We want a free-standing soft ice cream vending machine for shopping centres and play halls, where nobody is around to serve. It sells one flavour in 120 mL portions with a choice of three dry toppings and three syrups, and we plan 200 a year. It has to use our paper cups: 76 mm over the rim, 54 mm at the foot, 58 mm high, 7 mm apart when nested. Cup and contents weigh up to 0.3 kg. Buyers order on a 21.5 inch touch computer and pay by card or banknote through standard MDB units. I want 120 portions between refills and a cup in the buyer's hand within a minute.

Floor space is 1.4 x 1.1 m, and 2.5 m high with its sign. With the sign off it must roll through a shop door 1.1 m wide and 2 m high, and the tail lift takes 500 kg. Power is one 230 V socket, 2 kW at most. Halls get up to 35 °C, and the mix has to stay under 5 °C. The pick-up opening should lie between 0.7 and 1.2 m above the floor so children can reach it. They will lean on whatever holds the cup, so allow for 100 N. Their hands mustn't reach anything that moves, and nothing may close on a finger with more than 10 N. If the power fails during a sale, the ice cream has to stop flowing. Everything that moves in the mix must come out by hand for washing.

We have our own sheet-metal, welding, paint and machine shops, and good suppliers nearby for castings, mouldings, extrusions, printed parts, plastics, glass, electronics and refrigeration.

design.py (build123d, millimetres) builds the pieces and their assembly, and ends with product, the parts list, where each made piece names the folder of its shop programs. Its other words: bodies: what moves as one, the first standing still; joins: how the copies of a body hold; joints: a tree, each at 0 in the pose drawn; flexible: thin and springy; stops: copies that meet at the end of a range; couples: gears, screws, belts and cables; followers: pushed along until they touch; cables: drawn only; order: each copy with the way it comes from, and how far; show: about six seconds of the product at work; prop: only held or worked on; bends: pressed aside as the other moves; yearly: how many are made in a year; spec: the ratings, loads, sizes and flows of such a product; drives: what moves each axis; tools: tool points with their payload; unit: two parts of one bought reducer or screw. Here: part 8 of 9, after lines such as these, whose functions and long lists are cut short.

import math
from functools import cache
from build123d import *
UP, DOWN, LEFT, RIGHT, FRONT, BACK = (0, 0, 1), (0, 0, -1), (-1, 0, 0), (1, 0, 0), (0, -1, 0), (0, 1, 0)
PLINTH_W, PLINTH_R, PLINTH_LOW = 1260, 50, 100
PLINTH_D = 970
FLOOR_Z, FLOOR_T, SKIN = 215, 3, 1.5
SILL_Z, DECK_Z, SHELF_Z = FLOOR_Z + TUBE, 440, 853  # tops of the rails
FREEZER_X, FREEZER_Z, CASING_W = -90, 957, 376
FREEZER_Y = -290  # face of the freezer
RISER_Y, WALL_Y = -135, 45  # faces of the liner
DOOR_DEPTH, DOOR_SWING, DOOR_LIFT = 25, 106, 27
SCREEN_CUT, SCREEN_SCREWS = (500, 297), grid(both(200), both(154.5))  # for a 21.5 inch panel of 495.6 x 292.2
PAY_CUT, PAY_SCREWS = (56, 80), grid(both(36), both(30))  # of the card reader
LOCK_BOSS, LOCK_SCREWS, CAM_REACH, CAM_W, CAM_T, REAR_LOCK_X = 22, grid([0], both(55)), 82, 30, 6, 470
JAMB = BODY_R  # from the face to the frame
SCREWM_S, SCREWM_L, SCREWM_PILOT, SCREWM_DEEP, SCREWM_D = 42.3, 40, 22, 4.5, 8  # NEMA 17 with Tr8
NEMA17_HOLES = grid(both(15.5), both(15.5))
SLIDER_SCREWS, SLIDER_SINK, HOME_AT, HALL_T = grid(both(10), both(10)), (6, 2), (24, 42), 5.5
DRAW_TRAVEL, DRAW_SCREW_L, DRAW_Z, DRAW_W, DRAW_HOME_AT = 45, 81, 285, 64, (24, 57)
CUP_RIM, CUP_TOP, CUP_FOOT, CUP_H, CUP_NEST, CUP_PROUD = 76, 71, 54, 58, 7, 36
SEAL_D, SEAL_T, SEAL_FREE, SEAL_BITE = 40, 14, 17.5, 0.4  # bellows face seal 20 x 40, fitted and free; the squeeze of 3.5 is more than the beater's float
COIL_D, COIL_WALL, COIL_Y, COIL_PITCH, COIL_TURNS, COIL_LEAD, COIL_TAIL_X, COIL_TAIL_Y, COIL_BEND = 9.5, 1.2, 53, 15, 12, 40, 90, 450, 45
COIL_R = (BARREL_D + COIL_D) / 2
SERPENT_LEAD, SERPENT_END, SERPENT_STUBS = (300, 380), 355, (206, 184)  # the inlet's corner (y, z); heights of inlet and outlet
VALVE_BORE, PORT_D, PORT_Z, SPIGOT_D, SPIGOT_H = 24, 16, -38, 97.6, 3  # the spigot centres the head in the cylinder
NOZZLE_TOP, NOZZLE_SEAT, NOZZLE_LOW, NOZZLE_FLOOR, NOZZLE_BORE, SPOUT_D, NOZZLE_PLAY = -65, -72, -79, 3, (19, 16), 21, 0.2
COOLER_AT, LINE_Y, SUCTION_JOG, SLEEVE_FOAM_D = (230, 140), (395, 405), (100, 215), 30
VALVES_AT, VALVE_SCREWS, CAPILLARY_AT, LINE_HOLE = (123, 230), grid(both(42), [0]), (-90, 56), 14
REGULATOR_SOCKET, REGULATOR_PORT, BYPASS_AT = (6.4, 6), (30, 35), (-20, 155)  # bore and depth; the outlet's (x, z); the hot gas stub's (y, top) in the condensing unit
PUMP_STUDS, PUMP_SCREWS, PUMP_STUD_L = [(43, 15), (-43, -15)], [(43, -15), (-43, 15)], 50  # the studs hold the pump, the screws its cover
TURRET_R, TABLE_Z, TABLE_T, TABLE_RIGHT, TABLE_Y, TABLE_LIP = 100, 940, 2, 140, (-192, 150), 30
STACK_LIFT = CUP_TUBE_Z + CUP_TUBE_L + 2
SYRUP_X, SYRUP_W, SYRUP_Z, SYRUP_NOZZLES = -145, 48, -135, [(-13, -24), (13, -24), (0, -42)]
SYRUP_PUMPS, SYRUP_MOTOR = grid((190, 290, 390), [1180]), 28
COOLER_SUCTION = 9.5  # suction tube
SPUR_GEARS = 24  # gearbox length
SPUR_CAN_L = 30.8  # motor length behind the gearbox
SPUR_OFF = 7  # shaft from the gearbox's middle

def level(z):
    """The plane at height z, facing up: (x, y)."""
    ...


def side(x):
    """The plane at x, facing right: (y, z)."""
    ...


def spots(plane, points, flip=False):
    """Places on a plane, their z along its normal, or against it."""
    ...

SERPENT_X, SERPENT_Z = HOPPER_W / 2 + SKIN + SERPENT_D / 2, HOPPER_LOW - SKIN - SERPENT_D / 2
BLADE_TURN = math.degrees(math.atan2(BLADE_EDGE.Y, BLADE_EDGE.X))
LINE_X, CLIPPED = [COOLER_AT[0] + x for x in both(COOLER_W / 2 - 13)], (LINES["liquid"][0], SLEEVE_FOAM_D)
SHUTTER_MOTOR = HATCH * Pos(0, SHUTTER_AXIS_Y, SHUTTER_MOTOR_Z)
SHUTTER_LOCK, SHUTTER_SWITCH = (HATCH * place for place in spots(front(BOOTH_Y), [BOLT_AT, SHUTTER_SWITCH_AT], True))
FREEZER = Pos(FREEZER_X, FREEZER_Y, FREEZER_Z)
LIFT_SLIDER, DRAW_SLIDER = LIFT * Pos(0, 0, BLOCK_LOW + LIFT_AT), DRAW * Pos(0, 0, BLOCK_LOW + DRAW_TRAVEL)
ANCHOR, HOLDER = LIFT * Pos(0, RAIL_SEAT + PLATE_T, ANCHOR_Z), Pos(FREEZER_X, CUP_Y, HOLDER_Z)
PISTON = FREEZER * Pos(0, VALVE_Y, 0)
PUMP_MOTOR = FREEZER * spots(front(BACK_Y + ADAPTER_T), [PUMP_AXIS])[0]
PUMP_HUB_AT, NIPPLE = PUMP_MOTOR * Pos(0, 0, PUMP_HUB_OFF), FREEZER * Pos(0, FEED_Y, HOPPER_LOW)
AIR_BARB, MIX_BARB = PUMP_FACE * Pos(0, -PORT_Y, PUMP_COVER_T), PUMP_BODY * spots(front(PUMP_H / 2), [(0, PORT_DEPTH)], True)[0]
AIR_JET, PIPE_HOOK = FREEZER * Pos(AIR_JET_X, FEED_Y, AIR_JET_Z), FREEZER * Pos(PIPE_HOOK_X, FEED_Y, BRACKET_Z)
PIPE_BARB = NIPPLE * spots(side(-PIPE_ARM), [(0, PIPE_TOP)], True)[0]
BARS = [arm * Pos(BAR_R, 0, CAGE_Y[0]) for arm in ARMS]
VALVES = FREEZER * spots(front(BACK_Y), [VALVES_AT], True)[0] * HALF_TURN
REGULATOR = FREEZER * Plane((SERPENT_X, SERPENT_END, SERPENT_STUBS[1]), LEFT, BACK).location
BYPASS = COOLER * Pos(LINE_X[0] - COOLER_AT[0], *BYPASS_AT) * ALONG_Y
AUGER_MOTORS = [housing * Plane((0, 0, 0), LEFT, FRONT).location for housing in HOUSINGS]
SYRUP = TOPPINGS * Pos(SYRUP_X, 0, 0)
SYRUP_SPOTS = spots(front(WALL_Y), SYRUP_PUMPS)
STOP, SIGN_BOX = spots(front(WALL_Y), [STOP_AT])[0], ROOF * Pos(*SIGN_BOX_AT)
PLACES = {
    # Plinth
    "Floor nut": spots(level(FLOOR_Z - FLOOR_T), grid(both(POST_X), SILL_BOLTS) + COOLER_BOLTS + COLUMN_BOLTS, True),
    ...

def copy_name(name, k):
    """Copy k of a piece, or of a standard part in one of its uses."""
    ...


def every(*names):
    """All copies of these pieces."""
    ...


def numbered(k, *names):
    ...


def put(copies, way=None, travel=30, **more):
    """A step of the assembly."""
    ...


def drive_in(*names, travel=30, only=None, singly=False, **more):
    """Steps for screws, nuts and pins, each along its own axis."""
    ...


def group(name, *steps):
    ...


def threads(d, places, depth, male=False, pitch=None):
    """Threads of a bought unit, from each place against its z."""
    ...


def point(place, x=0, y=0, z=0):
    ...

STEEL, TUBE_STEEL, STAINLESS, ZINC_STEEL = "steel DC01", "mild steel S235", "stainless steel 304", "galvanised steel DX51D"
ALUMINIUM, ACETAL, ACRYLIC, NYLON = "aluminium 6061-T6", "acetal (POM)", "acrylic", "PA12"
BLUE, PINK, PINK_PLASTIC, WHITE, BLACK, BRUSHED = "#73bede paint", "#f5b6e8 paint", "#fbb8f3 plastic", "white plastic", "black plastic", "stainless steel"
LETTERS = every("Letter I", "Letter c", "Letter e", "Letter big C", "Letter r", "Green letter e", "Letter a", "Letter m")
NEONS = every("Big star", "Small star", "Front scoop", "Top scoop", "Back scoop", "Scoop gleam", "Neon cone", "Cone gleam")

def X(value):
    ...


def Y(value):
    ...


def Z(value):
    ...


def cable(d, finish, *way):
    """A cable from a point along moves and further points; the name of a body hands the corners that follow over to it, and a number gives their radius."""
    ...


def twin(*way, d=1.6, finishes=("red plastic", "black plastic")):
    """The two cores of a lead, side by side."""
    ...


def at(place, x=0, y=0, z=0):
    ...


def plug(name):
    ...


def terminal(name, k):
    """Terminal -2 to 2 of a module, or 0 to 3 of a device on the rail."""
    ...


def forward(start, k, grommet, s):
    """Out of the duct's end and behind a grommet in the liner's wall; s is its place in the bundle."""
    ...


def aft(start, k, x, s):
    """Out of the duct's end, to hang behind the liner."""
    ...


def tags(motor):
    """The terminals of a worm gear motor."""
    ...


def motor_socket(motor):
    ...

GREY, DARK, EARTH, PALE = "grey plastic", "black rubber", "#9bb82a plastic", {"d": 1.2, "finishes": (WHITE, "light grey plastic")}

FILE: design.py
def topping_cables():
    """Pumps, augers, hatch and stop button; syrup hoses and refrigerant capillaries."""
    mix, socket, stop = tags(PUMP_MOTOR), motor_socket(SHUTTER_MOTOR * Rot(180, 0, 0)), at(STOP, 0, -34, 25)
    switch, coil = at(SHUTTER_SWITCH, 0, -15, HALL_T), at(SHUTTER_LOCK, z=36)
    auger = lambda k: at(AUGER_MOTORS[k], 11, -SPUR_OFF, -SPUR_GEARS - SPUR_CAN_L - 6)
    port = lambda k, way: at(SYRUP_SPOTS[k], 14 * way, -38, 16)
    nozzles = [at(SYRUP, *nozzle, SYRUP_Z + TABLE_T + 16) for nozzle in SYRUP_NOZZLES]
    stubs = [at(FREEZER, SERPENT_X, SERPENT_END, z) for z in SERPENT_STUBS]
    hank = [(x, 70 + 0.75 * k, z) for k, (x, z) in enumerate([(170, 1130), (170, 1066), (106, 1066), (106, 1130)] * 12)]
    return [*twin(*aft(plug("mix pump"), 12, -470, 8), Z(mix.Z), X(mix.X - 45), Y(mix.Y), X(mix.X)),
            *[core for k, (x, z) in enumerate(SYRUP_PUMPS) for core in twin(*aft(plug(f"syrup {k + 1}"), 7 + k, 450, 2.4 * k), Z(z), X(x), Y(WALL_Y + 48))],
            *[core for k in range(3) for core in twin(*forward(plug(f"auger {k + 1}"), 10 + k, 3, 3 * k - 3), Y(3 * k - 63), X(auger(k).X), Z(auger(k).Z), Y(auger(k).Y))],
            *twin(*forward(terminal("logic supply", -2), 13, 4, -4.5), Y(stop.Y), Z(stop.Z - 35), X(stop.X), Z(stop.Z)),
            cable(3.5, DARK, *forward(plug("shutter"), 14, 4, -1.5), Y(-380), Z(socket.Z), Y(socket.Y), X(socket.X)),
            *[cable(3, GREY, *forward(plug("barrier"), 15 + k, 4, 1.5 + 3 * k), Y(eye.Y + 30), X(eye.X), Z(eye.Z), Y(eye.Y)) for k, place in enumerate(PLACES["Light barrier"]) for eye in [at(place, 8, 0, 6)]],
            cable(3, GREY, *forward(plug("shutter switch"), 17, 4, 7), Y(switch.Y + 25), X(switch.X), Z(switch.Z), Y(switch.Y)),
            *twin(*forward(plug("shutter bolt"), 18, 4, -7), Y(coil.Y + 20), Z(coil.Z), Y(coil.Y)),
            *[cable(5, "white rubber", port(k, -1), Z(1110), (x, WALL_Y - 75, 1110), Z(SHELF_Z + 4)) for k, (x, _) in enumerate(SYRUP_PUMPS)],
            *[cable(5, "white rubber", port(k, 1), Z(1092 + 6 * k), Y(-110 - 6 * k), Z(1048 + 6 * k), X(176 - 6 * k), Y(nozzle.Y + 6 * (k == 1)), (nozzle.X, nozzle.Y, 1048 + 6 * k), nozzle) for k, nozzle in enumerate(nozzles)],
            # air for the mix pump, and its hose to the feed pipe; their spring clips aren't drawn
            cable(6, "white rubber", at(AIR_BARB, z=14), Y(FREEZER_Y + 204), Z(FREEZER_Z + 270), at(AIR_JET, z=-52), at(AIR_JET, z=-16)),
            cable(9, "white rubber", at(PIPE_BARB, z=10), X(at(MIX_BARB).X), at(MIX_BARB, z=10)),
            # the cylinder's capillary is tube 2 x 0.5, whose bore of 1 makes it evaporate at about -20 C; the hopper's has 0.66 and is 2.7 m long, so that it passes a fifth as much
            # the capillaries, the hopper coil's return and the bypass are brazed into their tubes; the joints and the tees aren't drawn
            cable(2, "copper", at(VALVES, 18, -23, 15), Z(1060), Y(90), X(FREEZER_X + CAPILLARY_AT[0]), Z(FREEZER_Z + COIL_R + 3), Y(FREEZER_Y + COIL_Y), at(FREEZER, -COIL_LEAD, COIL_Y, COIL_R)),
            cable(2.5, "copper", at(VALVES, -18, -23, 15), Z(1130), (106, 69, 1130), 28, *hank, 0, X(140), Y(125), Z(stubs[0].Z), X(stubs[0].X), Y(stubs[0].Y)),
            # the regulator keeps the hopper's coil at -1.7 C, above the mix's freezing point, whatever the cylinder draws
            cable(5, "copper", at(REGULATOR, REGULATOR_PORT[0], 0, REGULATOR_PORT[1]), X(FREEZER_X + COIL_TAIL_X), Z(FREEZER_Z + COIL_R + 6)),
            # when the hopper alone calls, hot gas holds the suction at 0.9 bar over the air (-27 C); it enters ahead of the accumulator
            cable(5, "copper", at(BYPASS, REGULATOR_PORT[0], 0, REGULATOR_PORT[1]), Y(COOLER_AT[1] + 207), X(LINE_X[1]), Z(FLOOR_Z + 140 + COOLER_SUCTION / 2))]

BLOCKS = {"Traverse": [place.position for place in PLACES["Traverse block"]], "Lift": [LIFT_SLIDER.position], "Draw": [DRAW_SLIDER.position]}


def earth_steps(*numbers):
    return drive_in("Earth lock washer", "Earth lug", "Earth screw", only=numbers, travel=15)


def plinth_steps():
    """The pink weldment with its castors."""
    return [put("Floor"), *drive_in("Floor nut"), put("Side beam", DOWN), put("Cross beam", DOWN, 120), put("Castor pad", DOWN), put("Plinth skirt-1", DOWN, 130), put("Plinth skirt-2", DOWN, 130),
            *[put(numbered(k, "Castor plate", "Castor fork", "Castor wheel"), DOWN) for k in range(1, 5)], *drive_in("Castor bolt", travel=14, singly=True), put("Floor mesh", UP), put("Gland", UP), put("Gland nut", DOWN), put("Mains plug", BACK)]


def cabinet_steps():
    """The blue weldment."""
    return [group("left side", put("Post-1"), *[put(rail, BACK) for rail in numbered(1, "Side sill", "Side rail", "Bracket rail", "Top side rail")], put("Post-3", BACK), put("Left wall strip", RIGHT, 70)),
            group("right side", put("Post-2"), *[put(rail, BACK) for rail in [*numbered(2, "Side sill", "Side rail", "Bracket rail", "Top side rail"), "Side rail-3"]], put("Post-4", BACK), put("Right wall strip", LEFT, 70)),
            group("cabinet", put("@left side"), put(every("Cross rail", "Rear sill", "Liner rail", "Deck rail", "Top cross rail"), RIGHT), put("@right side", RIGHT), put("Track post", BACK), put("Bearer", UP, 60), put("Hanger", DOWN),
                  put("Ledge", DOWN), put("Kick plate", FRONT, 60), put("Riser strip", BACK),
                  put(every("Frame lug")[:3] + ["Column tab-1"], FRONT), put(every("Frame lug")[3:] + ["Keeper-1"], BACK), *drive_in("Earth pad", only=(3, 4, 5))),
            put("@cabinet", UP), *drive_in("Sill bolt", travel=60),
            group("left panel", put("Side panel-1"), put([*every("Side stiffener")[:4], "Side mesh-1"], RIGHT)), put("@left panel", LEFT, 60),
            group("right panel", put("Side panel-2"), put([*every("Side stiffener")[4:], "Side mesh-2"], LEFT)), put("@right panel", RIGHT, 60),
            *drive_in("Hinge pin", "Hinge washer", singly=True), *drive_in("Bumper")]


def rail_steps(name, along, push, reach=36):
    """A rail's screws; its blocks are slid aside for those that they cover."""
    near = lambda place: any(abs((place.position - block).dot(Vector(along))) < reach for block in BLOCKS[name])
    covered = [k for k, place in enumerate(PLACES[f"{name} rail screw"], 1) if near(place)]
    others = [k for k in range(1, len(PLACES[f"{name} rail screw"]) + 1) if k not in covered]
    aside = {copy: [push * v for v in along] for copy in every(f"{name} block")}
    return [put(every(f"{name} rail", f"{name} block"), FRONT), *drive_in(f"{name} rail screw", only=others), *drive_in(f"{name} rail screw", only=covered, aside=aside)]


def screw_drive_steps(name):
    """Rail, stops, motor and slider on their bracket."""
    way = UP if name == "Lift" else DOWN
    return [*(rail_steps(name, DOWN, 70) if name == "Lift" else rail_steps(name, UP, DRAW_TRAVEL, 28)), *drive_in(f"{name} stop"), put(f"{name} switch", FRONT), *drive_in(f"{name} switch screw"),
            put(every(f"{name} motor", f"{name} screw", f"{name} nut"), [-v for v in way], 250), *drive_in(f"{name} motor screw"),
            put(f"{name} slider", way, 120), *drive_in(f"{name} nut screw", travel=10),
            group(f"{name} flag", put(f"{name} flag"), put(f"{name} magnet", BACK)), put(f"@{name} flag", RIGHT if name == "Lift" else LEFT), *drive_in(f"{name} flag screw")]


def tray_steps(name):
    return [group(name, put(name), put(f"{name} end-1", LEFT), put(f"{name} end-2", RIGHT))]


def liner_steps():
    """Liner, electrics and cup carrier."""
    return [group("tray", put("Electrics tray"), put("Standoff", FRONT), *drive_in("Tray nut"),
                  put(every("Inverter", "Mains filter", "Motion supply", "Logic supply", "Traverse driver", "Freezer controller", "Router", "Supply buffer", "DIN rail", "Duct"), BACK),
                  *drive_in("Module screw"), *earth_steps(7),
                  *[put(device, RIGHT, 300) for device in ("Breaker", "Cooling contactor", "Drive contactor", "Terminals")], put("Controller", BACK), *drive_in("Board screw")),
            group("liner", put("Liner"), put("Cable trough", FRONT)), put("@liner", FRONT, 600), *drive_in("Liner screw"), put("Wall", BACK, 450), *drive_in("Wall screw"), *drive_in("Grommet", only=range(1, len(PLACES["Grommet"]))), put("@tray", BACK, 450), *drive_in("Tray screw"),
            group("track", put("Track"), *rail_steps("Traverse", RIGHT, 200), *drive_in("Traverse buffer"), put("Station switch", FRONT), *drive_in("Station screw"),
                  put(every("Traverse motor caps", "Traverse motor stator", "Traverse motor leads", "Traverse motor shaft"), BACK), *drive_in("Traverse motor screw", travel=60),
                  put(every("Traverse pulley", "Pulley set screws"), FRONT), put("Idler plate", FRONT), *drive_in("Idler plate screw"), put(every("Idler stud", "Idler"), FRONT), put("Traverse belt", in_place="wound"),
                  group("carriage", put("Carriage"), put("Belt anchor", BACK), *drive_in("Anchor screw"), put(every("Station magnet", "Chain clip"), BACK), *screw_drive_steps("Lift")), put("@carriage", FRONT),
                  *drive_in("Carriage washer", "Carriage screw"), put("Belt clamp", UP, 10), *drive_in("Clamp screw", travel=14)),
            put("@track", FRONT, 400), *drive_in("Track bolt"),
            put(every("Stop station", "Stop button"), FRONT), *drive_in("Door switch", singly=True), *drive_in("Switch screw", singly=True), *tray_steps("Drip tray"), put("@Drip tray", UP)]


def freezer_steps():
    """The freezer is built aside, slid in, and coupled to its motor and the condensing unit."""
    return [group("hopper back", put("Hopper back"), put("Pump pad", BACK), put(every("Pump stud", "Pipe hook", "Air jet bracket"), FRONT), put("Pump sleeve", BACK), *drive_in("Mix probe")),
            group("hopper", put("Hopper"), put("@hopper back", BACK, 60), put("Hopper front", FRONT), put("Hopper coil", DOWN, 260)),
            group("beater", put("Beater shaft"), put("Spider-1", FRONT, 70), put("Beater flight", BACK, 340), put("Beater bar", BACK, 340), put("Spider-2", BACK, 130), put("Pusher", FRONT, 60),
                  *[put(f"Blade-{k}", BACK, 340, turn={"at": point(bar), "axis": list(BACK), "angle": -BLADE_TURN}) for k, bar in enumerate(BARS, 1)], put("Shaft seal", BACK, 125)),
            group("pump drive", put("Pump motor plate"), put(every("Pump gearbox", "Pump motor", "Pump motor tags", "Pump motor shaft"), BACK), *drive_in("Pump motor screw"),
                  group("pump hub", put("Pump hub"), *drive_in("Drive pin")), put("@pump hub", FRONT), *drive_in("Pump set screw")),
            group("nipple", put("Feed nipple"), put("Feed pipe", UP), put("Pipe barb", LEFT), put("Nipple ring-2", DOWN, 40), put("Nipple ring-1", DOWN), put("Check ring", DOWN)),
            group("pump", put("Pump body"), put("Pump pin", FRONT), put("Pump ring", FRONT), put("Drive gear", FRONT), put("Idler gear", FRONT), put("Pump cover", FRONT),
                  *drive_in("Pump screw", "Relief valve", "Air barb", "Mix barb")),
            group("draw drive", put("Draw bracket"), *screw_drive_steps("Draw"), *drive_in("Draw slider screw", travel=40)),
            group("head", put("Head"), put("Nose bush", BACK), put("Head ring", BACK), group("nozzle", put("Nozzle"), put("Nozzle ring", DOWN)), put("@nozzle", UP, 160),
                  group("piston", put("Piston"), put("Piston ring-2", UP, 140), put("Piston ring-1", DOWN)), put("@piston", UP, 160)),
            group("freezer", put("Barrel"), put("Barrel end", BACK), put("Evaporator", BACK, 340), put("Feed tube", UP), put("@hopper", UP),
                  group("casing", put("Casing"), put("Cover stud", BACK)), put("@casing", FRONT, 340), group("face plate", put("Face plate"), *drive_in("Head stud")), put("@face plate", FRONT),
                  put("Casing back", BACK, 125), put("Line grommet", BACK), put("Hopper regulator", BACK), put("Chassis", DOWN), put("Casing top", UP), put("Foam", in_place="poured"), put("Pump seal", FRONT),
                  put("Reducer spacer", BACK), put(every("Reducer case", "Reducer output", "Reducer input"), BACK), *drive_in("Reducer screw"), put("Large pulley", BACK, 40), *drive_in("Large pulley screw"),
                  put("@pump drive", BACK, 110), put("Valve block", BACK), *drive_in("Pump plate screw"), *earth_steps(6),
                  put("@nipple", UP, 320, turn={"at": point(NIPPLE), "axis": list(UP), "angle": 90}),
                  put("Pump shaft", path=[[0, -95, 0], [0, 0, 260]]), put("@pump", path=[[0, -55, 0], [0, 0, 280]]), *drive_in("Pump nut"),
                  put("Air jet", path=[[0, 0, -30], [0, -40, 0], [0, 0, 100]]), *drive_in("Air jet nut", travel=40),
                  put("@beater", FRONT, 400), put("@draw drive", FRONT), *drive_in("Draw bracket screw", travel=60),
                  put("@head", FRONT, 60), *drive_in("Knob"), *drive_in("Piston pin", travel=40),
                  group("valve cover", put("Valve cover"), put("Halo", DOWN)), put("@valve cover", FRONT, 100), *drive_in("Cover nut")),
            put("@freezer", FRONT, 700), *drive_in("Chassis bolt", travel=60), put("Chassis nut", path=[[0, 0, -58], [40, 0, 0], [0, 400, 0]]), put("Freezer bead", in_place="poured"),
            *tray_steps("Leak tray"), put("@Leak tray", BACK, 400),
            group("lid", put("Hopper lid"), put("Lid foam", DOWN), put("Lid liner", DOWN)), put("@lid", UP),
            group("motor", put("Motor plate"), put(every("Beater motor housing", "Beater motor cowl", "Beater motor shaft"), DOWN),
                  *[put([copy_name("Motor nut", k) for k in pair], way, 40) for pair, way in (((1, 2), LEFT), ((3, 4), RIGHT))], *drive_in("Motor bolt"),
                  put("Small pulley", BACK, 45), *drive_in("Small pulley screw")),
            *drive_in("Upper hanger nut", travel=40), put("@motor", path=[[0, 0, -30], [0, 560, 0]]), *drive_in("Lower hanger nut"), put("Beater belt", in_place="wound"),
            group("mask", put("Air mask"), put("Inlet seal", BACK)), put("@mask", path=[[0, 0, 45], [0, 600, 0]]), put(every("Cooler bolt")[4:6], path=[[0, 0, 50], [0, 600, 0]]),
            put(every("Cooler frame", "Cooler compressor", "Cooler pipes", "Cooler fan"), path=[[0, 5, 0], [0, 0, 45], [0, 560, 0]]), put(every("Cooler bolt")[:4], path=[[0, 0, 50], [0, 600, 0]]),
            put("Bypass valve", path=[[0, 0, 12], [0, 450, 0]]),
            group("hood", put("Air hood"), put(every("Grommet")[-1], RIGHT)), put("@hood", path=[[0, 0, 45], [0, 600, 0]]), put(every("Cooler bolt")[6:] + every("Hood screw")[:2], path=[[0, 0, 50], [0, 600, 0]]),
            group("suction line", put("Suction line"), put("Suction sleeve", along="Suction line-1"), put("Suction clip", along="Suction sleeve-1")), put("@suction line", BACK, 380),
            group("liquid line", put("Liquid line"), put("Liquid clip", along="Liquid line-1")), put("@liquid line", BACK, 380), *drive_in("Hood screw", only=range(3, 8))]


def cup_steps():
    """Dropper, table and turret."""
    return [group("dropper", put("Dropper body"), put(every("Dropper gearbox", "Dropper motor", "Dropper motor tags", "Dropper motor shaft"), DOWN), *drive_in("Dropper motor screw"),
                  put("Dropper pinion", UP), put("Cam ring", UP), put("Dropper cam", UP), put("Hall magnet-2", UP)),
            group("magazine", put("Lower disc"), put("Cup tube", UP), put("Upper disc", UP, 60), put("Turret magnet", DOWN)),
            # The hub is pressed in while a sleeve through the pod's bore backs the upper inner ring; the lower bearing follows under a flat punch on both rings, with hub and pod on a stepped anvil
            group("pod", put("Turret pod"), put(numbered(2, "Turret bearing outer ring", "Turret bearing inner ring"), UP), put("Turret hub", UP, 40),
                  put(numbered(1, "Turret bearing outer ring", "Turret bearing inner ring"), DOWN)),
            group("cups", put("Table"), *drive_in("Table nut"), put("Table grommet", BACK), put(every("Turret gearbox", "Turret motor", "Turret motor tags", "Turret motor shaft"), DOWN),
                  put("@pod", UP), *drive_in("Turret motor screw", travel=50),
                  put("@dropper", DOWN, 40), *drive_in("Dropper bolt", travel=40), *drive_in("Dropper nut"), put(["Turret switch-1", "Hall switch-2"], UP), put(every("Turret switch screw") + numbered(2, "Hall screw"), UP),
                  *drive_in("Hub set screw")),
            put("@cups", path=[[0, 0, 8], [12, 0, 0], [0, -450, 0]]), *drive_in("Table screw"), put("@magazine", path=[[0, 0, 35], [30, 0, 0], [0, -450, 0]]), *drive_in("Disc screw"), put("Cup stack", path=[[0, 0, STACK_LIFT], [60, 0, 0], [0, -450, 0]]),
            put("Tube cap", path=[[0, 0, 20], [60, 0, 0], [0, -450, 0]])]


def topping_unit_steps(k):
    """Housing, canister and auger go in as one, by hand."""
    return [group(f"auger {k}", put(f"Auger-{k}"), put(f"Auger ring-{k}", FRONT, 130)),
            group(f"topping {k}", put(f"Auger housing-{k}"), put(f"Canister-{k}", UP), put(f"Flap-{k}", FRONT), *drive_in("Flap screw", only=(2 * k - 1, 2 * k)), put(f"@auger {k}", BACK, 140), put(f"Canister lid-{k}", UP)),
            put(f"@topping {k}", FRONT, 300)]


def topping_steps():
    """Cup holder, toppings and syrup."""
    return [group("holder", put("Holder"), put("Holder cheek-1", LEFT), put("Lamp plate", RIGHT, 130), put("Holder cheek-2", RIGHT), put("UV lamp", path=[[0, -6, 20], [0, -45, 0], [0, 0, -100]]),
                  put("Cup eye", path=[[0, -90, 0], [0, 0, -200]]), *drive_in("Eye screw"), put("Dish", UP, 60), *drive_in("Dish screw"), put("Cup", UP, 60)),
            put("@holder", FRONT, 300), *drive_in("Holder screw", travel=45),
            *[put(numbered(k, "Syrup pump", "Syrup rotor"), FRONT, 60) for k in (1, 2, 3)], *drive_in("Syrup pump screw"), put("Syrup bottle", path=[[0, 0, 10], [0, -450, 0]]),
            group("funnel", put("Funnel"), put("Funnel front", FRONT)),
            group("toppings", put("Topping shelf"), *drive_in("Shelf nut"), put("Pilot pin", BACK), *[put(numbered(k, "Auger motor", "Auger motor shaft"), BACK) for k in (1, 2, 3)], *drive_in("Auger motor washer", "Auger motor screw"),
                  put("@funnel", FRONT), put("Syrup bracket", FRONT), *drive_in("Funnel screw", "Syrup nozzle", "Nozzle nut")),
            put("@toppings", FRONT, 400), *[put(every("Shelf screw")[k:k + 2], path=[[x, 0, 0], [0, 0, -140], [0, -350, 0]]) for k, x in ((0, 16), (2, -16))],
            *[step for k in (1, 2, 3) for step in topping_unit_steps(k)], *drive_in("Housing pin", travel=60)]

def door_steps():
    """The column is screwed in; the doors are dressed aside and lowered onto their pins."""
    return [*earth_steps(3, 4, 5),
            group("column", put("Column"), put(every("Shutter mount", "Lock bar"), BACK), put("Hatch wiper", BACK), put(every("Hatch frame", "Steps panel"), FRONT), *drive_in("Hatch screw"), put("Shutter guide", BACK), *drive_in("Guide screw"),
                  group("shutter", put("Shutter"), put("Shutter lug", BACK), *drive_in("Shutter lug screw", "Shutter lug nut"), put("Hall magnet-1", BACK)), put("@shutter", DOWN, 350), *drive_in("Shutter stop"),
                  group("shutter drive", put("Shutter motor bracket"), put(every("Shutter motor", "Shutter screw", "Shutter nut"), UP, 330), *drive_in("Shutter motor screw"),
                        put("Lifter", DOWN), *drive_in("Shutter nut screw")),
                  put("@shutter drive", BACK, 60), *drive_in("Shutter bracket screw", "Booth spacer"),
                  group("booth", put("Booth floor"), put("Dock pin", DOWN), put("Booth hood", UP), put("Booth front", FRONT), *drive_in("Light barrier"), put("Lifter stop", UP),
                        put(every("Shutter lock", "Shutter bolt"), BACK), put("Hall switch-1", BACK), *drive_in("Shutter lock screw"), put(numbered(1, "Hall screw"), BACK)),
                  put("@booth", BACK, 60), *drive_in("Booth screw")),
            put("@column", FRONT, 240), *[put(every("Column screw")[k:k + 2], path=[[0, 0, z], [0, 23, 0], [-300, 0, 0], [0, -200, 0]]) for k, z in ((0, 60), (2, -40))],
            put("Main gasket", FRONT, 40), put("Seam gasket", LEFT), put("Rear gasket", BACK, 40),
            group("main door", put("Main door"), put("Note stud", FRONT), put([*every("Door lug", "Door stiffener"), "Door post-1", "Earth pad-1"], BACK), put(["Cam hook-1", "Cable clip-1"], BACK), *earth_steps(1),
                  group("window", put("Window frame"), put("Pane gasket", BACK), put("Pane", BACK)), put("@window", FRONT), *drive_in("Window screw"),
                  put("Wave", BACK), group("valance", put("Valance"), put("Cherry", FRONT)), put("@valance", BACK),
                  put(every("Screen case", "Screen tape", "Screen glass"), FRONT, 60), put(every("Card reader", "Card display"), FRONT, 40),
                  *drive_in("Door unit screw", only=range(1, 9)), put("Note acceptor", BACK, 40), *drive_in("Note nut")),
            put("@main door", path=[[0, 0, DOOR_LIFT], [0, -200, 0]]), put(every("Hinge plug")[:3], path=[[30, 0, 0], [0, 80, 0]]),
            put("Lock cam-1", path=[[0, 0, -40], [0, 48, 0]]), put(["Lock case-1", "Lock handle-1"], FRONT, 40), *drive_in("Door unit screw", only=(9, 10), travel=85), *drive_in("Cam washer", "Cam screw", only=[1], travel=55),
            group("rear door", put("Rear door"), put([*every("Rear lug", "Rear stiffener"), "Door post-2", "Earth pad-2"], FRONT), put(["Cam hook-2", *every("Outlet seal", "Outlet mesh", "Inlet mesh", "Top mesh")], FRONT), *earth_steps(2),
                  put("Lock cam-2", path=[[0, 0, -40], [0, -30, 0]]), put(["Rear lock case-1", "Lock handle-2"], BACK, 40), *drive_in("Rear lock screw"), *drive_in("Cam washer", "Cam screw", only=[2])),
            put("@rear door", path=[[0, 0, DOOR_LIFT], [0, 100, 0]]), put(every("Hinge plug")[3:], path=[[-30, 0, 0], [0, -80, 0]])]


def sign_steps():
    """The cap, which also keeps the doors on their pins, with guard and sign."""
    return [group("cap", put("Roof"), *drive_in("Roof nut"), put("Cap skirt-1", DOWN, 70), put("Cap skirt-2", DOWN, 70), put("Door retainer", DOWN), put("Guard bracket", UP), *drive_in("Guard nut", travel=10),
                  put("Roof grommet", UP), put("Sign box", UP), put("Antenna", UP)), put("@cap", UP, 70), *drive_in("Roof screw"),
            put("Guard-1", FRONT), put("Guard-2", BACK), *drive_in("Guard screw", "Side star"),
            group("sign", put("Arch back"), put("Arch light", FRONT), put("Arch rim", FRONT), *drive_in("Arch screw"), put("Arch face", FRONT), put("Neon backing", FRONT), put(NEONS, FRONT), put(LETTERS, FRONT)),
            put("@sign", UP), *drive_in("Arch foot screw")]

product = {
    "name": "Automatic soft ice cream vending machine",
    "yearly": 200,
    "tools": [{"on": "Dish-1", "at": point(HOLDER, z=CUP_PROUD), "payload_kg": 0.3}],
    "spec": {"grams": 365000, "size": [PLINTH_W, PLINTH_D, None], "volts": 230, "watts": 2000,
             "flows": [{"of": "ice cream", "bar": 1, "in": point(FREEZER, 0, -4, PORT_Z), "out": point(PISTON, z=NOZZLE_LOW + NOZZLE_FLOOR / 2), "open": {"draw": DRAW_TRAVEL}, "shut": {"draw": 0}, "bore": 12}]},
    "pieces": {
        "Floor": {"folder": "floor", "material": TUBE_STEEL, "finish": PINK},
        "Floor mesh": {"bought": "framed insect screen 418 x 218 x 5, mesh 1.2, self-adhesive", "material": "aluminium", "finish": "aluminium", "grams": 100},
        "Floor nut": {"bought": "CLINCH M6"},
        "Plinth skirt": {"folder": "plinth_skirt", "material": STEEL, "finish": PINK},
        "Side beam": {"folder": "side_beam", "material": TUBE_STEEL, "finish": PINK},
        "Cross beam": {"folder": "cross_beam", "material": TUBE_STEEL, "finish": PINK},
        "Castor pad": {"folder": "castor_pad", "material": TUBE_STEEL, "finish": PINK},
        "Castor plate": {"bought": "swivel castor with side brake, 75 x 32 PU, 102 high, 250 kg", "material": "zinc steel", "finish": "zinc steel", "grams": 300},
        "Castor fork": {"bought": "swivel castor with side brake, 75 x 32 PU, 102 high, 250 kg", "material": "zinc steel", "finish": "zinc steel", "grams": 380},
        "Castor wheel": {"bought": "swivel castor with side brake, 75 x 32 PU, 102 high, 250 kg", "material": "PA6", "finish": "#2b2b30 plastic", "grams": 185},
        "Castor bolt": {"bought": "ISO4017 M8x12"},
        "Post": {"folder": "post", "material": TUBE_STEEL, "finish": BLUE},
        "Side sill": {"folder": "side_sill", "material": TUBE_STEEL, "finish": BLUE},
        "Side rail": {"folder": "side_rail", "material": TUBE_STEEL, "finish": BLUE},
        "Bracket rail": {"folder": "bracket_rail", "material": TUBE_STEEL, "finish": BLUE},
        "Top side rail": {"folder": "top_side_rail", "material": TUBE_STEEL, "finish": BLUE},
        "Cross rail": {"folder": "cross_rail", "material": TUBE_STEEL, "finish": BLUE},
        "Rear sill": {"folder": "rear_sill", "material": TUBE_STEEL, "finish": BLUE},
        "Liner rail": {"folder": "liner_rail", "material": TUBE_STEEL, "finish": BLUE},
        "Deck rail": {"folder": "deck_rail", "material": TUBE_STEEL, "finish": BLUE},
        "Top cross rail": {"folder": "top_cross_rail", "material": TUBE_STEEL, "finish": BLUE},
        "Bearer": {"folder": "bearer", "material": TUBE_STEEL, "finish": BLUE},
        "Track post": {"folder": "track_post", "material": TUBE_STEEL, "finish": BLUE},
        "Side panel": {"folder": "side_panel", "material": STEEL, "finish": BLUE},
        "Side stiffener": {"folder": "side_stiffener", "material": STEEL, "finish": BLUE},
        "Side mesh": {"bought": "framed insect screen 558 x 138 x 5, mesh 1.2, self-adhesive", "material": "aluminium", "finish": "aluminium", "grams": 105},
        "Ledge": {"folder": "ledge", "material": TUBE_STEEL, "finish": BLUE},
        "Riser strip": {"folder": "riser_strip", "material": STEEL, "finish": BLUE},
        "Left wall strip": {"folder": "left_wall_strip", "material": STEEL, "finish": BLUE},
        "Right wall strip": {"folder": "right_wall_strip", "material": STEEL, "finish": BLUE},
        "Kick plate": {"folder": "kick_plate", "material": STEEL, "finish": BLUE},
        "Sill bolt": {"bought": "ISO4017 M6x10"},
        "Liner": {"folder": "liner", "material": STAINLESS, "finish": BRUSHED},
        "Wall": {"folder": "wall", "material": STAINLESS, "finish": BRUSHED},
        "Drip tray": {"folder": "drip_tray", "material": STAINLESS, "finish": BRUSHED},
        "Drip tray end": {"folder": "drip_tray_end", "material": STAINLESS, "finish": BRUSHED},
        "Frame lug": {"folder": "frame_lug", "material": TUBE_STEEL, "finish": BLUE},
        "Hinge pin": {"bought": "ISO2338 6x20"},
        "Hinge washer": {"bought": "NYLON M6"},
        "Keeper": {"folder": "keeper", "material": TUBE_STEEL, "finish": BLUE},
        "Column tab": {"folder": "column_tab", "material": TUBE_STEEL, "finish": BLUE},
        "Bumper": {"bought": "self-adhesive rubber bumper 16 x 5", "material": "rubber", "finish": "black rubber", "grams": 1},
        "Hinge plug": {"bought": "self-adhesive EPDM sponge strip 12 x 23.5, cut to 29.5", "material": "foam", "finish": "black rubber", "grams": 1},
        "Main gasket": {"bought": "self-adhesive EPDM sponge strip 9 x 7, 3.1 m", "material": "foam", "finish": "black rubber", "grams": 25},
        "Rear gasket": {"bought": "self-adhesive EPDM sponge strip 9 x 7, 5.1 m", "material": "foam", "finish": "black rubber", "grams": 41},
        "Seam gasket": {"bought": "self-adhesive EPDM sponge strip 9 x 8, cut to 1437", "material": "foam", "finish": "black rubber", "grams": 13},
        "Main door": {"folder": "main_door", "material": STEEL, "finish": BLUE},
        "Door lug": {"folder": "door_lug", "material": TUBE_STEEL, "finish": BLUE},
        "Door stiffener": {"folder": "stiffener", "material": STEEL, "finish": BLUE},
        "Door post": {"folder": "door_post", "material": TUBE_STEEL, "finish": BLUE},
        "Window frame": {"folder": "window_frame", "material": ACRYLIC, "finish": PINK_PLASTIC},
        "Pane": {"bought": "toughened tinted glass 514 x 514 x 5", "material": "glass", "finish": "clear", "grams": 3300},
        "Pane gasket": {"folder": "pane_gasket", "material": "rubber EPDM", "finish": "black rubber"},
        "Wave": {"folder": "wave", "material": ACRYLIC, "finish": "#e869b8 plastic"},
        "Valance": {"folder": "valance", "material": ACRYLIC, "finish": "#e9d3e6 plastic"},
        "Cherry": {"folder": "cherry", "material": ACRYLIC, "finish": "#d8505e plastic"},
        "Screen case": {"bought": "21.5 inch open-frame touch computer, 12 V 3 A", "material": "ABS", "finish": BLACK, "grams": 3900, "threads": threads(4, spots(Plane.XY, SCREEN_SCREWS, True), 5.2)},
        "Screen tape": {"bought": "21.5 inch open-frame touch computer, 12 V 3 A", "material": "foam", "finish": "black rubber", "grams": 5},
        "Screen glass": {"bought": "21.5 inch open-frame touch computer, 12 V 3 A", "material": "glass", "finish": "#b7e5fa plastic", "grams": 700},
        "Note acceptor": {"bought": "MDB note acceptor with stacker for 300 notes, 12 V 1 A", "material": "ABS", "finish": BLACK, "grams": 1500},
        "Note stud": {"bought": "STUD M4x12"},
        "Card reader": {"bought": "MDB card and contactless reader, 12 V 0.5 A", "material": "ABS", "finish": "#f5ec02 plastic", "grams": 280,
            "threads": threads(4, spots(Plane.XY, PAY_SCREWS, True), 6)},
        "Card display": {"bought": "MDB card and contactless reader, 12 V 0.5 A", "material": "glass", "finish": BLACK, "grams": 20},
        "Lock case": {"bought": "vending T-handle lock 38 x 152", "material": "zinc", "finish": "chrome", "grams": 220, "threads": threads(4, spots(Plane.XY, LOCK_SCREWS, True), 5.2)},
        "Lock handle": {"bought": "vending T-handle lock 38 x 152", "material": "zinc", "finish": "#55595c paint", "grams": 180,
            "threads": threads(5, spots(level(-JAMB - CAM_T), [(0, 0)], True), 12)},
        "Lock cam": {"folder": "lock_cam", "material": TUBE_STEEL, "finish": "zinc steel"},
        "Cam washer": {"bought": "heavy washer M5, DIN 7349, 5.3 x 15 x 2", "material": "steel", "finish": "zinc steel", "grams": 2.4},
        "Cam screw": {"bought": "ISO7380 M5x12"},
        "Cam hook": {"folder": "cam_hook", "material": TUBE_STEEL, "finish": BLUE},
        "Rear door": {"folder": "rear_door", "material": STEEL, "finish": BLUE},
        "Rear lug": {"folder": "door_lug", "material": TUBE_STEEL, "finish": BLUE},
        "Rear stiffener": {"folder": "stiffener", "material": STEEL, "finish": BLUE},
        "Outlet mesh": {"bought": "framed insect screen 418 x 282 x 5, mesh 1.2, self-adhesive", "material": "aluminium", "finish": "aluminium", "grams": 120},
        "Inlet mesh": {"bought": "framed insect screen 278 x 234 x 5, mesh 1.2, self-adhesive", "material": "aluminium", "finish": "aluminium", "grams": 80},
        "Top mesh": {"bought": "framed insect screen 978 x 90 x 5, mesh 1.2, self-adhesive", "material": "aluminium", "finish": "aluminium", "grams": 145},
        "Rear lock case": {"bought": "vending T-handle lock 38 x 152", "material": "zinc", "finish": "chrome", "grams": 220, "threads": threads(4, spots(Plane.XY, LOCK_SCREWS, True), 5.2)},
        "Column": {"folder": "column", "material": STEEL, "finish": BLUE},
        "Lock bar": {"folder": "lock_bar", "material": TUBE_STEEL, "finish": BLUE},
        "Column screw": {"bought": "ISO7380 M6x10"},
        "Hatch frame": {"folder": "hatch_frame", "material": ACRYLIC, "finish": PINK_PLASTIC},
        "Steps panel": {"folder": "steps_panel", "material": ACRYLIC, "finish": "#d9effa plastic"},
        "Shutter mount": {"folder": "shutter_mount", "material": TUBE_STEEL, "finish": BLUE},
        "Hatch wiper": {"bought": "self-adhesive wiper seal 6 x 8.7, cut to 870", "material": "silicone", "finish": "black rubber", "grams": 38},
        "Shutter guide": {"folder": "shutter_guide", "material": "aluminium 6063-T6", "finish": "anodised aluminium"},
        "Shutter motor bracket": {"folder": "shutter_motor_bracket", "material": ZINC_STEEL, "finish": "zinc steel"},
        "Shutter stop": {"bought": "rubber buffer 10 x 10 with M4 stud, 4 long", "material": "rubber", "finish": "black rubber", "grams": 3, "threads": threads(4, [Location()], 4, True)},
        "Light barrier": {"bought": "light curtain 120 long, six beams, sender or receiver, 24 V, self-adhesive", "material": "ABS", "finish": BLACK, "grams": 30},
        "Shutter": {"folder": "shutter", "material": ACRYLIC, "finish": "#f8c6f2 plastic"},
        "Shutter lug": {"folder": "shutter_lug", "material": ZINC_STEEL, "finish": "zinc steel"},
        "Shutter lug screw": {"bought": "ISO7380 M4x16"},
        "Shutter motor": {"bought": "lead screw stepper motor 17 x 40, Tr8 x 8, 350 long, 24 V 1.5 A", "material": "aluminium", "finish": "dark grey paint", "grams": 274,
            "threads": threads(3, spots(Plane.XY, NEMA17_HOLES), SCREWM_DEEP)},
        "Shutter screw": {"bought": "lead screw stepper motor 17 x 40, Tr8 x 8, 350 long, 24 V 1.5 A", "material": "stainless steel 304", "finish": "rolled steel", "grams": 110},
        "Shutter nut": {"bought": "lead screw stepper motor 17 x 40, Tr8 x 8, 350 long, 24 V 1.5 A", "material": "brass", "finish": "brass", "grams": 14},
        "Lifter": {"folder": "lifter", "material": ACETAL, "finish": WHITE},
        "Booth front": {"folder": "booth_front", "material": STAINLESS, "finish": BRUSHED},
        "Booth hood": {"folder": "booth_hood", "material": STAINLESS, "finish": BRUSHED},
        "Booth floor": {"folder": "booth_floor", "material": STAINLESS, "finish": BRUSHED},
        "Dock pin": {"folder": "dock_pin", "material": STAINLESS, "finish": BRUSHED},
        "Booth spacer": {"bought": "aluminium round spacer M4 x 10, plain, outside 8", "material": "aluminium", "finish": "aluminium", "grams": 1},
        "Booth screw": {"bought": "ISO7380 M4x20"},
        "Lifter stop": {"bought": "self-adhesive rubber bumper 10 x 10", "material": "rubber", "finish": "black rubber", "grams": 1},
        "Shutter lock": {"bought": "solenoid bolt 24 V 0.3 A, bolt 8, stroke 8, sprung out", "material": "steel", "finish": "zinc steel", "grams": 55},
        "Shutter bolt": {"bought": "solenoid bolt 24 V 0.3 A, bolt 8, stroke 8, sprung out", "material": "steel", "finish": "nickel", "grams": 14},
        "Shutter lock screw": {"bought": "ISO7380 M3x5"},
        "Hall switch": {"bought": "Hall switch 24 V, NPN", "material": "ABS", "finish": BLACK, "grams": 6},
        "Hall magnet": {"bought": "MAGNET 5x2"},
        "Roof": {"folder": "roof", "material": STEEL, "finish": PINK},
        "Cap skirt": {"folder": "cap_skirt", "material": STEEL, "finish": PINK},
        "Door retainer": {"folder": "door_retainer", "material": TUBE_STEEL, "finish": PINK},
        "Guard bracket": {"folder": "guard_bracket", "material": STEEL, "finish": PINK},
        "Guard": {"folder": "guard", "material": ACRYLIC, "finish": "clear"},
        "Arch back": {"folder": "arch_back", "material": STEEL, "finish": PINK},
        "Arch rim": {"folder": "arch_rim", "material": ACRYLIC, "finish": PINK_PLASTIC},
        "Arch light": {"bought": "LED light bar 600 mm, 12 V 6 W, self-adhesive", "material": "aluminium", "finish": WHITE, "grams": 60},
        "Arch face": {"folder": "arch_face", "material": ACRYLIC, "finish": "#cfdcf5 plastic"},
        "Neon backing": {"folder": "neon_backing", "material": ACRYLIC, "finish": "clear"},
        "Big star": {"bought": "LED neon strip 12 V, 12 x 12, blue, 700 long", "material": "PVC", "finish": "#2f9be0 plastic", "grams": 95},
        "Small star": {"bought": "LED neon strip 12 V, 12 x 12, ice blue, 400 long", "material": "PVC", "finish": "#25b8dc plastic", "grams": 55},
        "Front scoop": {"bought": "LED neon strip 12 V, 12 x 12, blue, 280 and 20 long", "material": "PVC", "finish": "#2f9be0 plastic", "grams": 43},
        "Top scoop": {"bought": "LED neon strip 12 V, 12 x 12, yellow, 170 and 20 long", "material": "PVC", "finish": "#fbf619 plastic", "grams": 28},
        "Back scoop": {"bought": "LED neon strip 12 V, 12 x 12, ice blue, 250 long", "material": "PVC", "finish": "#25b8dc plastic", "grams": 35},
        "Scoop gleam": {"bought": "LED neon strip 12 V, 10 x 12, ice blue, 105 and 15 long", "material": "PVC", "finish": "#25b8dc plastic", "grams": 15},
        "Neon cone": {"bought": "LED neon strip 12 V, 12 x 12, yellow, 750 long", "material": "PVC", "finish": "#fbf619 plastic", "grams": 105},
        "Cone gleam": {"bought": "LED neon strip 12 V, 12 x 12, yellow, 130 long", "material": "PVC", "finish": "#fbf619 plastic", "grams": 18},
        "Side star": {"bought": "LED neon strip 12 V, 12 x 12, blue, 700 long", "material": "PVC", "finish": "#2f9be0 plastic", "grams": 95},
        "Letter I": {"folder": "letter_i", "material": ACRYLIC, "finish": "#fbb9ee plastic"},
        "Letter c": {"folder": "letter_c", "material": ACRYLIC, "finish": "#fdc0e4 plastic"},
        "Letter e": {"folder": "letter_e", "material": ACRYLIC, "finish": "#fdd0c4 plastic"},
        "Letter big C": {"folder": "letter_big_c", "material": ACRYLIC, "finish": "#fdf560 plastic"},
        "Letter r": {"folder": "letter_r", "material": ACRYLIC, "finish": "#eff57c plastic"},
        "Green letter e": {"folder": "letter_e", "material": ACRYLIC, "finish": "#8cf7a0 plastic"},
        "Letter a": {"folder": "letter_a", "material": ACRYLIC, "finish": "#a0ecf2 plastic"},
        "Letter m": {"folder": "letter_m", "material": ACRYLIC, "finish": "#9bd9f2 plastic"},
        "Track": {"folder": "track", "material": TUBE_STEEL, "finish": "zinc steel"},
        "Track bolt": {"bought": "ISO7380 M5x8"},
        "Traverse rail": {"bought": "profile rail and carriage 15, standard, 995 long, 11.4 kN", "material": "bearing steel", "finish": "ground steel", "grams": 1440},
        "Traverse rail screw": {"bought": "ISO4762 M4x14"},
        "Traverse buffer": {"bought": "rubber buffer 20 x 20 with M6 stud", "material": "rubber", "finish": "black rubber", "grams": 14, "threads": threads(6, [Location()], 4.5, True)},
        "Traverse motor caps": {"bought": "NEMA stepper motor 23, 56 x 56, D shaft 6.35, 1.2 N m", "material": "die-cast aluminium", "finish": "aluminium", "grams": 105.8},
        "Traverse motor stator": {"bought": "NEMA stepper motor 23, 56 x 56, D shaft 6.35, 1.2 N m", "material": "laminated steel", "finish": "black paint", "grams": 588.3},
        "Traverse motor leads": {"bought": "NEMA stepper motor 23, 56 x 56, D shaft 6.35, 1.2 N m", "material": "copper wire in pvc", "finish": "red plastic", "grams": 0.36},
        "Traverse motor shaft": {"bought": "NEMA stepper motor 23, 56 x 56, D shaft 6.35, 1.2 N m", "material": "stainless steel 303", "finish": "ground steel", "grams": 5.9},
        "Traverse motor screw": {"bought": "ISO4762 M5x10"},
        "Traverse pulley": {"bought": "timing pulley HTD 3M, 20 teeth, 9 mm belt, bore 6.35", "material": "aluminium 6061", "finish": "aluminium", "grams": 10.6,
            "threads": [{"male": False, "d": 3, "pitch": 0.5, "from": [3, 0, 3.75], "to": [7, 0, 3.75]},
                        {"male": False, "d": 3, "pitch": 0.5, "from": [0, 3, 3.75], "to": [0, 7, 3.75]}]},
        "Pulley set screws": {"bought": "timing pulley HTD 3M, 20 teeth, 9 mm belt, bore 6.35", "material": "steel 45H", "finish": "black steel", "grams": 0.27,
            "threads": [{"male": True, "d": 3, "pitch": 0.5, "from": [3, 0, 3.75], "to": [6, 0, 3.75]},
                        {"male": True, "d": 3, "pitch": 0.5, "from": [0, 3, 3.75], "to": [0, 6, 3.75]}]},
        "Idler plate": {"folder": "idler_plate", "material": TUBE_STEEL, "finish": "zinc steel"},
        "Idler plate screw": {"bought": "ISO7380 M5x10"},
        "Idler stud": {"bought": "ball-bearing belt idler 18 x 10 on M5 stud", "material": "steel", "finish": "zinc steel", "grams": 7, "threads": threads(5, [Location()], 4.5, True)},
        "Idler": {"bought": "ball-bearing belt idler 18 x 10 on M5 stud", "material": "aluminium", "finish": "aluminium", "grams": 12},
        "Traverse belt": {"bought": "open timing belt HTD 3M, 9 wide, cut to 2156", "material": "rubber", "finish": "black rubber", "grams": 45, "flexible": True},
        "Station switch": {"bought": "Hall switch 24 V, NPN", "material": "ABS", "finish": BLACK, "grams": 6},
        "Traverse block": {"bought": "profile rail and carriage 15, standard, 995 long, 11.4 kN", "material": "bearing steel", "finish": "ground steel", "grams": 180,
            "threads": [{"male": False, "d": 4, "pitch": 0.7, "from": [-13, -13, 28], "to": [-13, -13, 23]},
                        {"male": False, "d": 4, "pitch": 0.7, "from": [-13, 13, 28], "to": [-13, 13, 23]},
                        {"male": False, "d": 4, "pitch": 0.7, "from": [13, -13, 28], "to": [13, -13, 23]},
                        {"male": False, "d": 4, "pitch": 0.7, "from": [13, 13, 28], "to": [13, 13, 23]}]},
        "Carriage": {"folder": "carriage", "material": TUBE_STEEL, "finish": "zinc steel"},
        "Carriage washer": {"bought": "ISO7089 M4"},
        "Belt anchor": {"folder": "belt_anchor", "material": ALUMINIUM, "finish": "aluminium"},
        "Belt clamp": {"bought": "toothed clamping plate for HTD 3M, 9 wide", "material": "aluminium", "finish": "aluminium", "grams": 11},
        "Clamp screw": {"bought": "ISO4762 M3x12"},
        "Cable trough": {"folder": "cable_trough", "material": STAINLESS, "finish": BRUSHED},
        "Chain clip": {"bought": "stand-off cable clip 13 x 16, self-adhesive", "material": "PA6", "finish": WHITE, "grams": 2},
        "Station magnet": {"bought": "rod magnet 10 x 18", "material": "steel", "finish": "nickel", "grams": 10},
        "Lift motor": {"bought": "lead screw stepper motor 17 x 40, Tr8 x 2, 230 long, 24 V 1.5 A", "material": "aluminium", "finish": "dark grey paint", "grams": 274,
            "threads": threads(3, spots(Plane.XY, NEMA17_HOLES), SCREWM_DEEP)},
        "Lift screw": {"bought": "lead screw stepper motor 17 x 40, Tr8 x 2, 230 long, 24 V 1.5 A", "material": "stainless steel 304", "finish": "rolled steel", "grams": 85},
        "Lift nut": {"bought": "lead screw stepper motor 17 x 40, Tr8 x 2, 230 long, 24 V 1.5 A", "material": "brass", "finish": "brass", "grams": 14},
        "Lift rail": {"bought": "profile rail and carriage miniature 12, long, 235 long, 3.72 kN", "material": "bearing steel", "finish": "ground steel", "grams": 150},
        "Lift stop": {"bought": "rubber buffer 10 x 10 with M4 stud", "material": "rubber", "finish": "black rubber", "grams": 3, "threads": threads(4, [Location()], 2.8, True)},
        "Lift switch": {"bought": "Hall switch 24 V, NPN", "material": "ABS", "finish": BLACK, "grams": 6},
        "Lift block": {"bought": "profile rail and carriage miniature 12, long, 235 long, 3.72 kN", "material": "bearing steel", "finish": "ground steel", "grams": 54,
            "threads": [{"male": False, "d": 3, "pitch": 0.5, "from": [-10, -10, 13], "to": [-10, -10, 9.5]},
                        {"male": False, "d": 3, "pitch": 0.5, "from": [-10, 10, 13], "to": [-10, 10, 9.5]},
                        {"male": False, "d": 3, "pitch": 0.5, "from": [10, -10, 13], "to": [10, -10, 9.5]},
                        {"male": False, "d": 3, "pitch": 0.5, "from": [10, 10, 13], "to": [10, 10, 9.5]}]},
        "Lift slider": {"folder": "slider", "material": ALUMINIUM, "finish": "aluminium"},
        "Lift flag": {"folder": "magnet_flag", "material": STAINLESS, "finish": BRUSHED},
        "Lift magnet": {"bought": "MAGNET 6x3"},
        "Holder": {"folder": "holder", "material": "aluminium 5052-H32", "finish": "#b9b4cc paint"},
        "Holder cheek": {"folder": "holder_cheek", "material": "aluminium 5052-H32", "finish": "#b9b4cc paint"},
        "Lamp plate": {"folder": "lamp_plate", "material": "aluminium 5052-H32", "finish": "#b9b4cc paint"},
        "UV lamp": {"bought": "UV-C LED lamp 24 V 3 W, beam 30 degrees, IP67, self-adhesive", "material": "aluminium", "finish": "aluminium", "grams": 35},
        "Holder screw": {"bought": "ISO4762 M3x40"},
        "Dish": {"folder": "dish", "material": ACETAL, "finish": "#8d8a92 plastic"},
        "Cup eye": {"bought": "diffuse optical sensor 24 V, 80 mm", "material": "ABS", "finish": BLACK, "grams": 12},
        "Eye screw": {"bought": "ISO7380 M3x16"},
        "Cup": {"bought": "paper cup 120 mL with spoon", "material": "card", "finish": WHITE, "grams": 6, "prop": True},
        "Chassis": {"folder": "chassis", "material": STAINLESS, "finish": BRUSHED},
        "Casing": {"folder": "casing", "material": STAINLESS, "finish": BRUSHED},
        "Casing back": {"folder": "casing_back", "material": STAINLESS, "finish": BRUSHED},
        "Casing top": {"folder": "casing_top", "material": STAINLESS, "finish": BRUSHED},
        "Face plate": {"folder": "face_plate", "material": STAINLESS, "finish": BRUSHED},
        "Barrel": {"folder": "barrel", "material": STAINLESS, "finish": BRUSHED},
        "Barrel end": {"folder": "barrel_end", "material": STAINLESS, "finish": BRUSHED},
        "Shaft seal": {"bought": f"bellows face seal for a freezer beater, 20 x 40, {SEAL_FREE} free, {SEAL_T} fitted, 8 N/mm, 3 bar, food grade", "material": "silicone", "finish": "black rubber", "grams": 12},
        "Feed tube": {"folder": "feed_tube", "material": STAINLESS, "finish": BRUSHED},
        "Evaporator": {"folder": "evaporator", "material": "copper", "finish": "copper"},
        "Hopper": {"folder": "hopper", "material": STAINLESS, "finish": BRUSHED},
        "Hopper front": {"folder": "hopper_front", "material": STAINLESS, "finish": BRUSHED},
        "Hopper back": {"folder": "hopper_back", "material": STAINLESS, "finish": BRUSHED},
        "Hopper coil": {"folder": "hopper_coil", "material": "copper", "finish": "copper"},
        "Mix probe": {"bought": "mix level and temperature probe, 5 V, in a weld-in sleeve of 8, food grade", "material": STAINLESS, "finish": BRUSHED, "grams": 14},
        "Hopper lid": {"folder": "hopper_lid", "material": STAINLESS, "finish": BRUSHED},
        "Lid foam": {"bought": "polyurethane foam board 25 thick, 40 kg/m3, cut to 314 x 244", "material": "foam", "finish": "#eee3b8 plastic", "grams": 77},
        "Lid liner": {"folder": "lid_liner", "material": STAINLESS, "finish": BRUSHED},
        "Leak tray": {"folder": "leak_tray", "material": STAINLESS, "finish": BRUSHED},
        "Leak tray end": {"folder": "leak_tray_end", "material": STAINLESS, "finish": BRUSHED},
        "Foam": {"bought": "two-part polyurethane foaming resin, 40 kg/m3", "material": "foam", "finish": "#eee3b8 plastic", "grams": 1500},
        "Freezer bead": {"bought": "silicone sealant, food grade", "material": "silicone", "finish": "white rubber", "grams": 16},
        "Chassis bolt": {"bought": "ISO4017 M8x16"},
        "Head stud": {"bought": "ROD M8x45", "material": STAINLESS},
        "Head": {"folder": "head", "material": ACRYLIC, "finish": "clear"},
        "Nose bush": {"bought": "flanged bush 12 x 14 x 9, food grade", "material": "acetal (POM)", "finish": WHITE, "grams": 1},
        "Head ring": {"bought": "ORING 108x3", "material": "silicone"},
        "Knob": {"folder": "knob", "material": "stainless steel 303", "finish": BRUSHED},
        "Nozzle": {"folder": "nozzle", "material": ACETAL, "finish": WHITE},
        "Nozzle ring": {"bought": "ORING 21x1.5", "material": "silicone"},
        "Valve cover": {"folder": "valve_cover", "material": STAINLESS, "finish": BRUSHED},
        "Cover stud": {"bought": "STUD M4x12", "material": STAINLESS},
        "Cover nut": {"bought": "DIN466 M4", "material": STAINLESS},
        "Halo": {"bought": "LED neon strip 12 V, 10 x 10, blue, 660 long", "material": "PVC", "finish": "#7fb2ff plastic", "grams": 70},
        "Draw bracket": {"folder": "draw_bracket", "material": STAINLESS, "finish": BRUSHED},
        "Draw motor": {"bought": "lead screw stepper motor 17 x 40, Tr8 x 2, 81 long, 24 V 1.5 A", "material": "aluminium", "finish": "dark grey paint", "grams": 274,
            "threads": threads(3, spots(Plane.XY, NEMA17_HOLES), SCREWM_DEEP)},
        "Draw screw": {"bought": "lead screw stepper motor 17 x 40, Tr8 x 2, 81 long, 24 V 1.5 A", "material": "stainless steel 304", "finish": "rolled steel", "grams": 35},
        "Draw nut": {"bought": "lead screw stepper motor 17 x 40, Tr8 x 2, 81 long, 24 V 1.5 A", "material": "brass", "finish": "brass", "grams": 14},
        "Draw rail": {"bought": "profile rail and carriage miniature 12, long, 90 long, 3.72 kN", "material": "bearing steel", "finish": "ground steel", "grams": 48},
        "Draw stop": {"bought": "rubber buffer 10 x 10 with M4 stud", "material": "rubber", "finish": "black rubber", "grams": 3, "threads": threads(4, [Location()], 2.8, True)},
        "Draw switch": {"bought": "Hall switch 24 V, NPN", "material": "ABS", "finish": BLACK, "grams": 6},
        "Draw block": {"bought": "profile rail and carriage miniature 12, long, 90 long, 3.72 kN", "material": "bearing steel", "finish": "ground steel", "grams": 54,
            "threads": [{"male": False, "d": 3, "pitch": 0.5, "from": [-10, -10, 13], "to": [-10, -10, 9.5]},
                        {"male": False, "d": 3, "pitch": 0.5, "from": [-10, 10, 13], "to": [-10, 10, 9.5]},
                        {"male": False, "d": 3, "pitch": 0.5, "from": [10, -10, 13], "to": [10, -10, 9.5]},
                        {"male": False, "d": 3, "pitch": 0.5, "from": [10, 10, 13], "to": [10, 10, 9.5]}]},
        "Draw slider": {"folder": "slider", "material": ALUMINIUM, "finish": "aluminium"},
        "Draw slider screw": {"bought": "ISO4762 M3x35"},
        "Draw flag": {"folder": "magnet_flag", "material": STAINLESS, "finish": BRUSHED},
        "Draw magnet": {"bought": "MAGNET 6x3"},
        "Piston": {"folder": "piston", "material": ACETAL, "finish": WHITE},
        "Piston ring": {"bought": "ORING 19.5x2.5", "material": "silicone"},
        "Piston pin": {"bought": "detent pin 5 x 30 with ring, stainless, 12 kN double shear", "material": STAINLESS, "finish": BRUSHED, "grams": 8},
        "Beater shaft": {"folder": "beater_shaft", "material": STAINLESS, "finish": BRUSHED},
        "Spider": {"folder": "spider", "material": STAINLESS, "finish": BRUSHED},
        "Beater bar": {"folder": "beater_bar", "material": STAINLESS, "finish": BRUSHED},
        "Beater flight": {"folder": "beater_flight", "material": STAINLESS, "finish": BRUSHED},
        "Blade": {"folder": "blade", "material": ACETAL, "finish": WHITE},
        "Pusher": {"folder": "pusher", "material": STAINLESS, "finish": BRUSHED},
        "Reducer case": {"bought": "planetary reducer 5:1, 80 N m, hollow output 20 with flat", "material": "cast iron", "finish": "dark grey paint", "grams": 5200},
        "Reducer output": {"bought": "planetary reducer 5:1, 80 N m, hollow output 20 with flat", "material": "steel", "finish": "steel", "grams": 290},
        "Reducer input": {"bought": "planetary reducer 5:1, 80 N m, hollow output 20 with flat", "material": "steel", "finish": "steel", "grams": 220},
        "Reducer spacer": {"bought": "aluminium round spacer M6 x 10, plain, outside 12", "material": "aluminium", "finish": "aluminium", "grams": 2.2},
        "Reducer screw": {"bought": "ISO4762 M6x25"},
        "Large pulley": {"bought": "V-belt pulley SPZ 140, bore 19, keyway", "material": "cast iron", "finish": "black steel", "grams": 1500, "threads": threads(6, spots(side(19), [(0, 6)]), 6.7)},
        "Large pulley screw": {"bought": "ISO4026 M6x6"},
        "Hanger": {"bought": "weld stud M8x90", "material": "steel", "finish": "copper", "grams": 36, "threads": threads(8, [Pos(0, 0, 90)], 88, True)},
        "Upper hanger nut": {"bought": "ISO4032 M8"},
        "Motor plate": {"folder": "motor_plate", "material": TUBE_STEEL, "finish": "zinc steel"},
        "Beater motor housing": {"bought": "IEC foot motor 80 B3, 0.75 kW, 1400 rpm, 230 V in delta", "material": "aluminium", "finish": "grey paint", "grams": 6460},
        "Beater motor cowl": {"bought": "IEC foot motor 80 B3, 0.75 kW, 1400 rpm, 230 V in delta", "material": "mild steel", "finish": "black paint", "grams": 285},
        "Beater motor shaft": {"bought": "IEC foot motor 80 B3, 0.75 kW, 1400 rpm, 230 V in delta", "material": "steel C45", "finish": "steel", "grams": 2755, "threads": []},
        "Motor bolt": {"bought": "ISO4017 M8x25"},
        "Small pulley": {"bought": "V-belt pulley SPZ 71, bore 19, keyway", "material": "cast iron", "finish": "black steel", "grams": 450, "threads": threads(6, spots(side(19), [(0, 6)]), 6.7)},
        "Small pulley screw": {"bought": "ISO4026 M6x6"},
        "Beater belt": {"bought": "cogged V-belt ZX 900", "material": "rubber", "finish": "black rubber", "grams": 61, "flexible": True},
        "Pump pad": {"folder": "pump_pad", "material": STAINLESS, "finish": BRUSHED},
        "Pump sleeve": {"folder": "pump_sleeve", "material": STAINLESS, "finish": BRUSHED},
        "Pump body": {"folder": "pump_body", "material": ACETAL, "finish": WHITE},
        "Pump pin": {"bought": "ISO2338 10x28", "material": STAINLESS},
        "Pump ring": {"bought": "O-ring 63 x 2, food grade", "material": "silicone", "finish": "red rubber", "grams": 0.8},
        "Pump stud": {"bought": "weld stud M5x50, stainless", "material": STAINLESS, "finish": BRUSHED, "grams": 7, "threads": threads(5, [Pos(0, 0, PUMP_STUD_L)], PUMP_STUD_L - 2, True)},
        "Feed nipple": {"folder": "feed_nipple", "material": STAINLESS, "finish": BRUSHED},
        "Feed pipe": {"folder": "feed_pipe", "material": STAINLESS, "finish": BRUSHED},
        "Pipe barb": {"bought": "weld-on hose barb for tube 8 x 1, hose 6", "material": STAINLESS, "finish": BRUSHED, "grams": 2},
        "Pipe hook": {"folder": "pipe_hook", "material": STAINLESS, "finish": BRUSHED},
        "Nipple ring": {"bought": "ORING 9.5x1.5", "material": "silicone"},
        "Check ring": {"bought": "check valve sleeve 7.6 x 10 x 10, food grade", "material": "silicone", "finish": "white rubber", "grams": 0.4},
        "Pump cover": {"folder": "pump_cover", "material": STAINLESS, "finish": BRUSHED},
        "Pump screw": {"bought": "knurled thumb screw M5 x 20, with collar, head 20 x 11.5", "material": "stainless steel 303", "finish": BRUSHED, "grams": 17, "threads": threads(5, [Location()], 20, True)},
        "Pump nut": {"bought": "DIN466 M5", "material": STAINLESS},
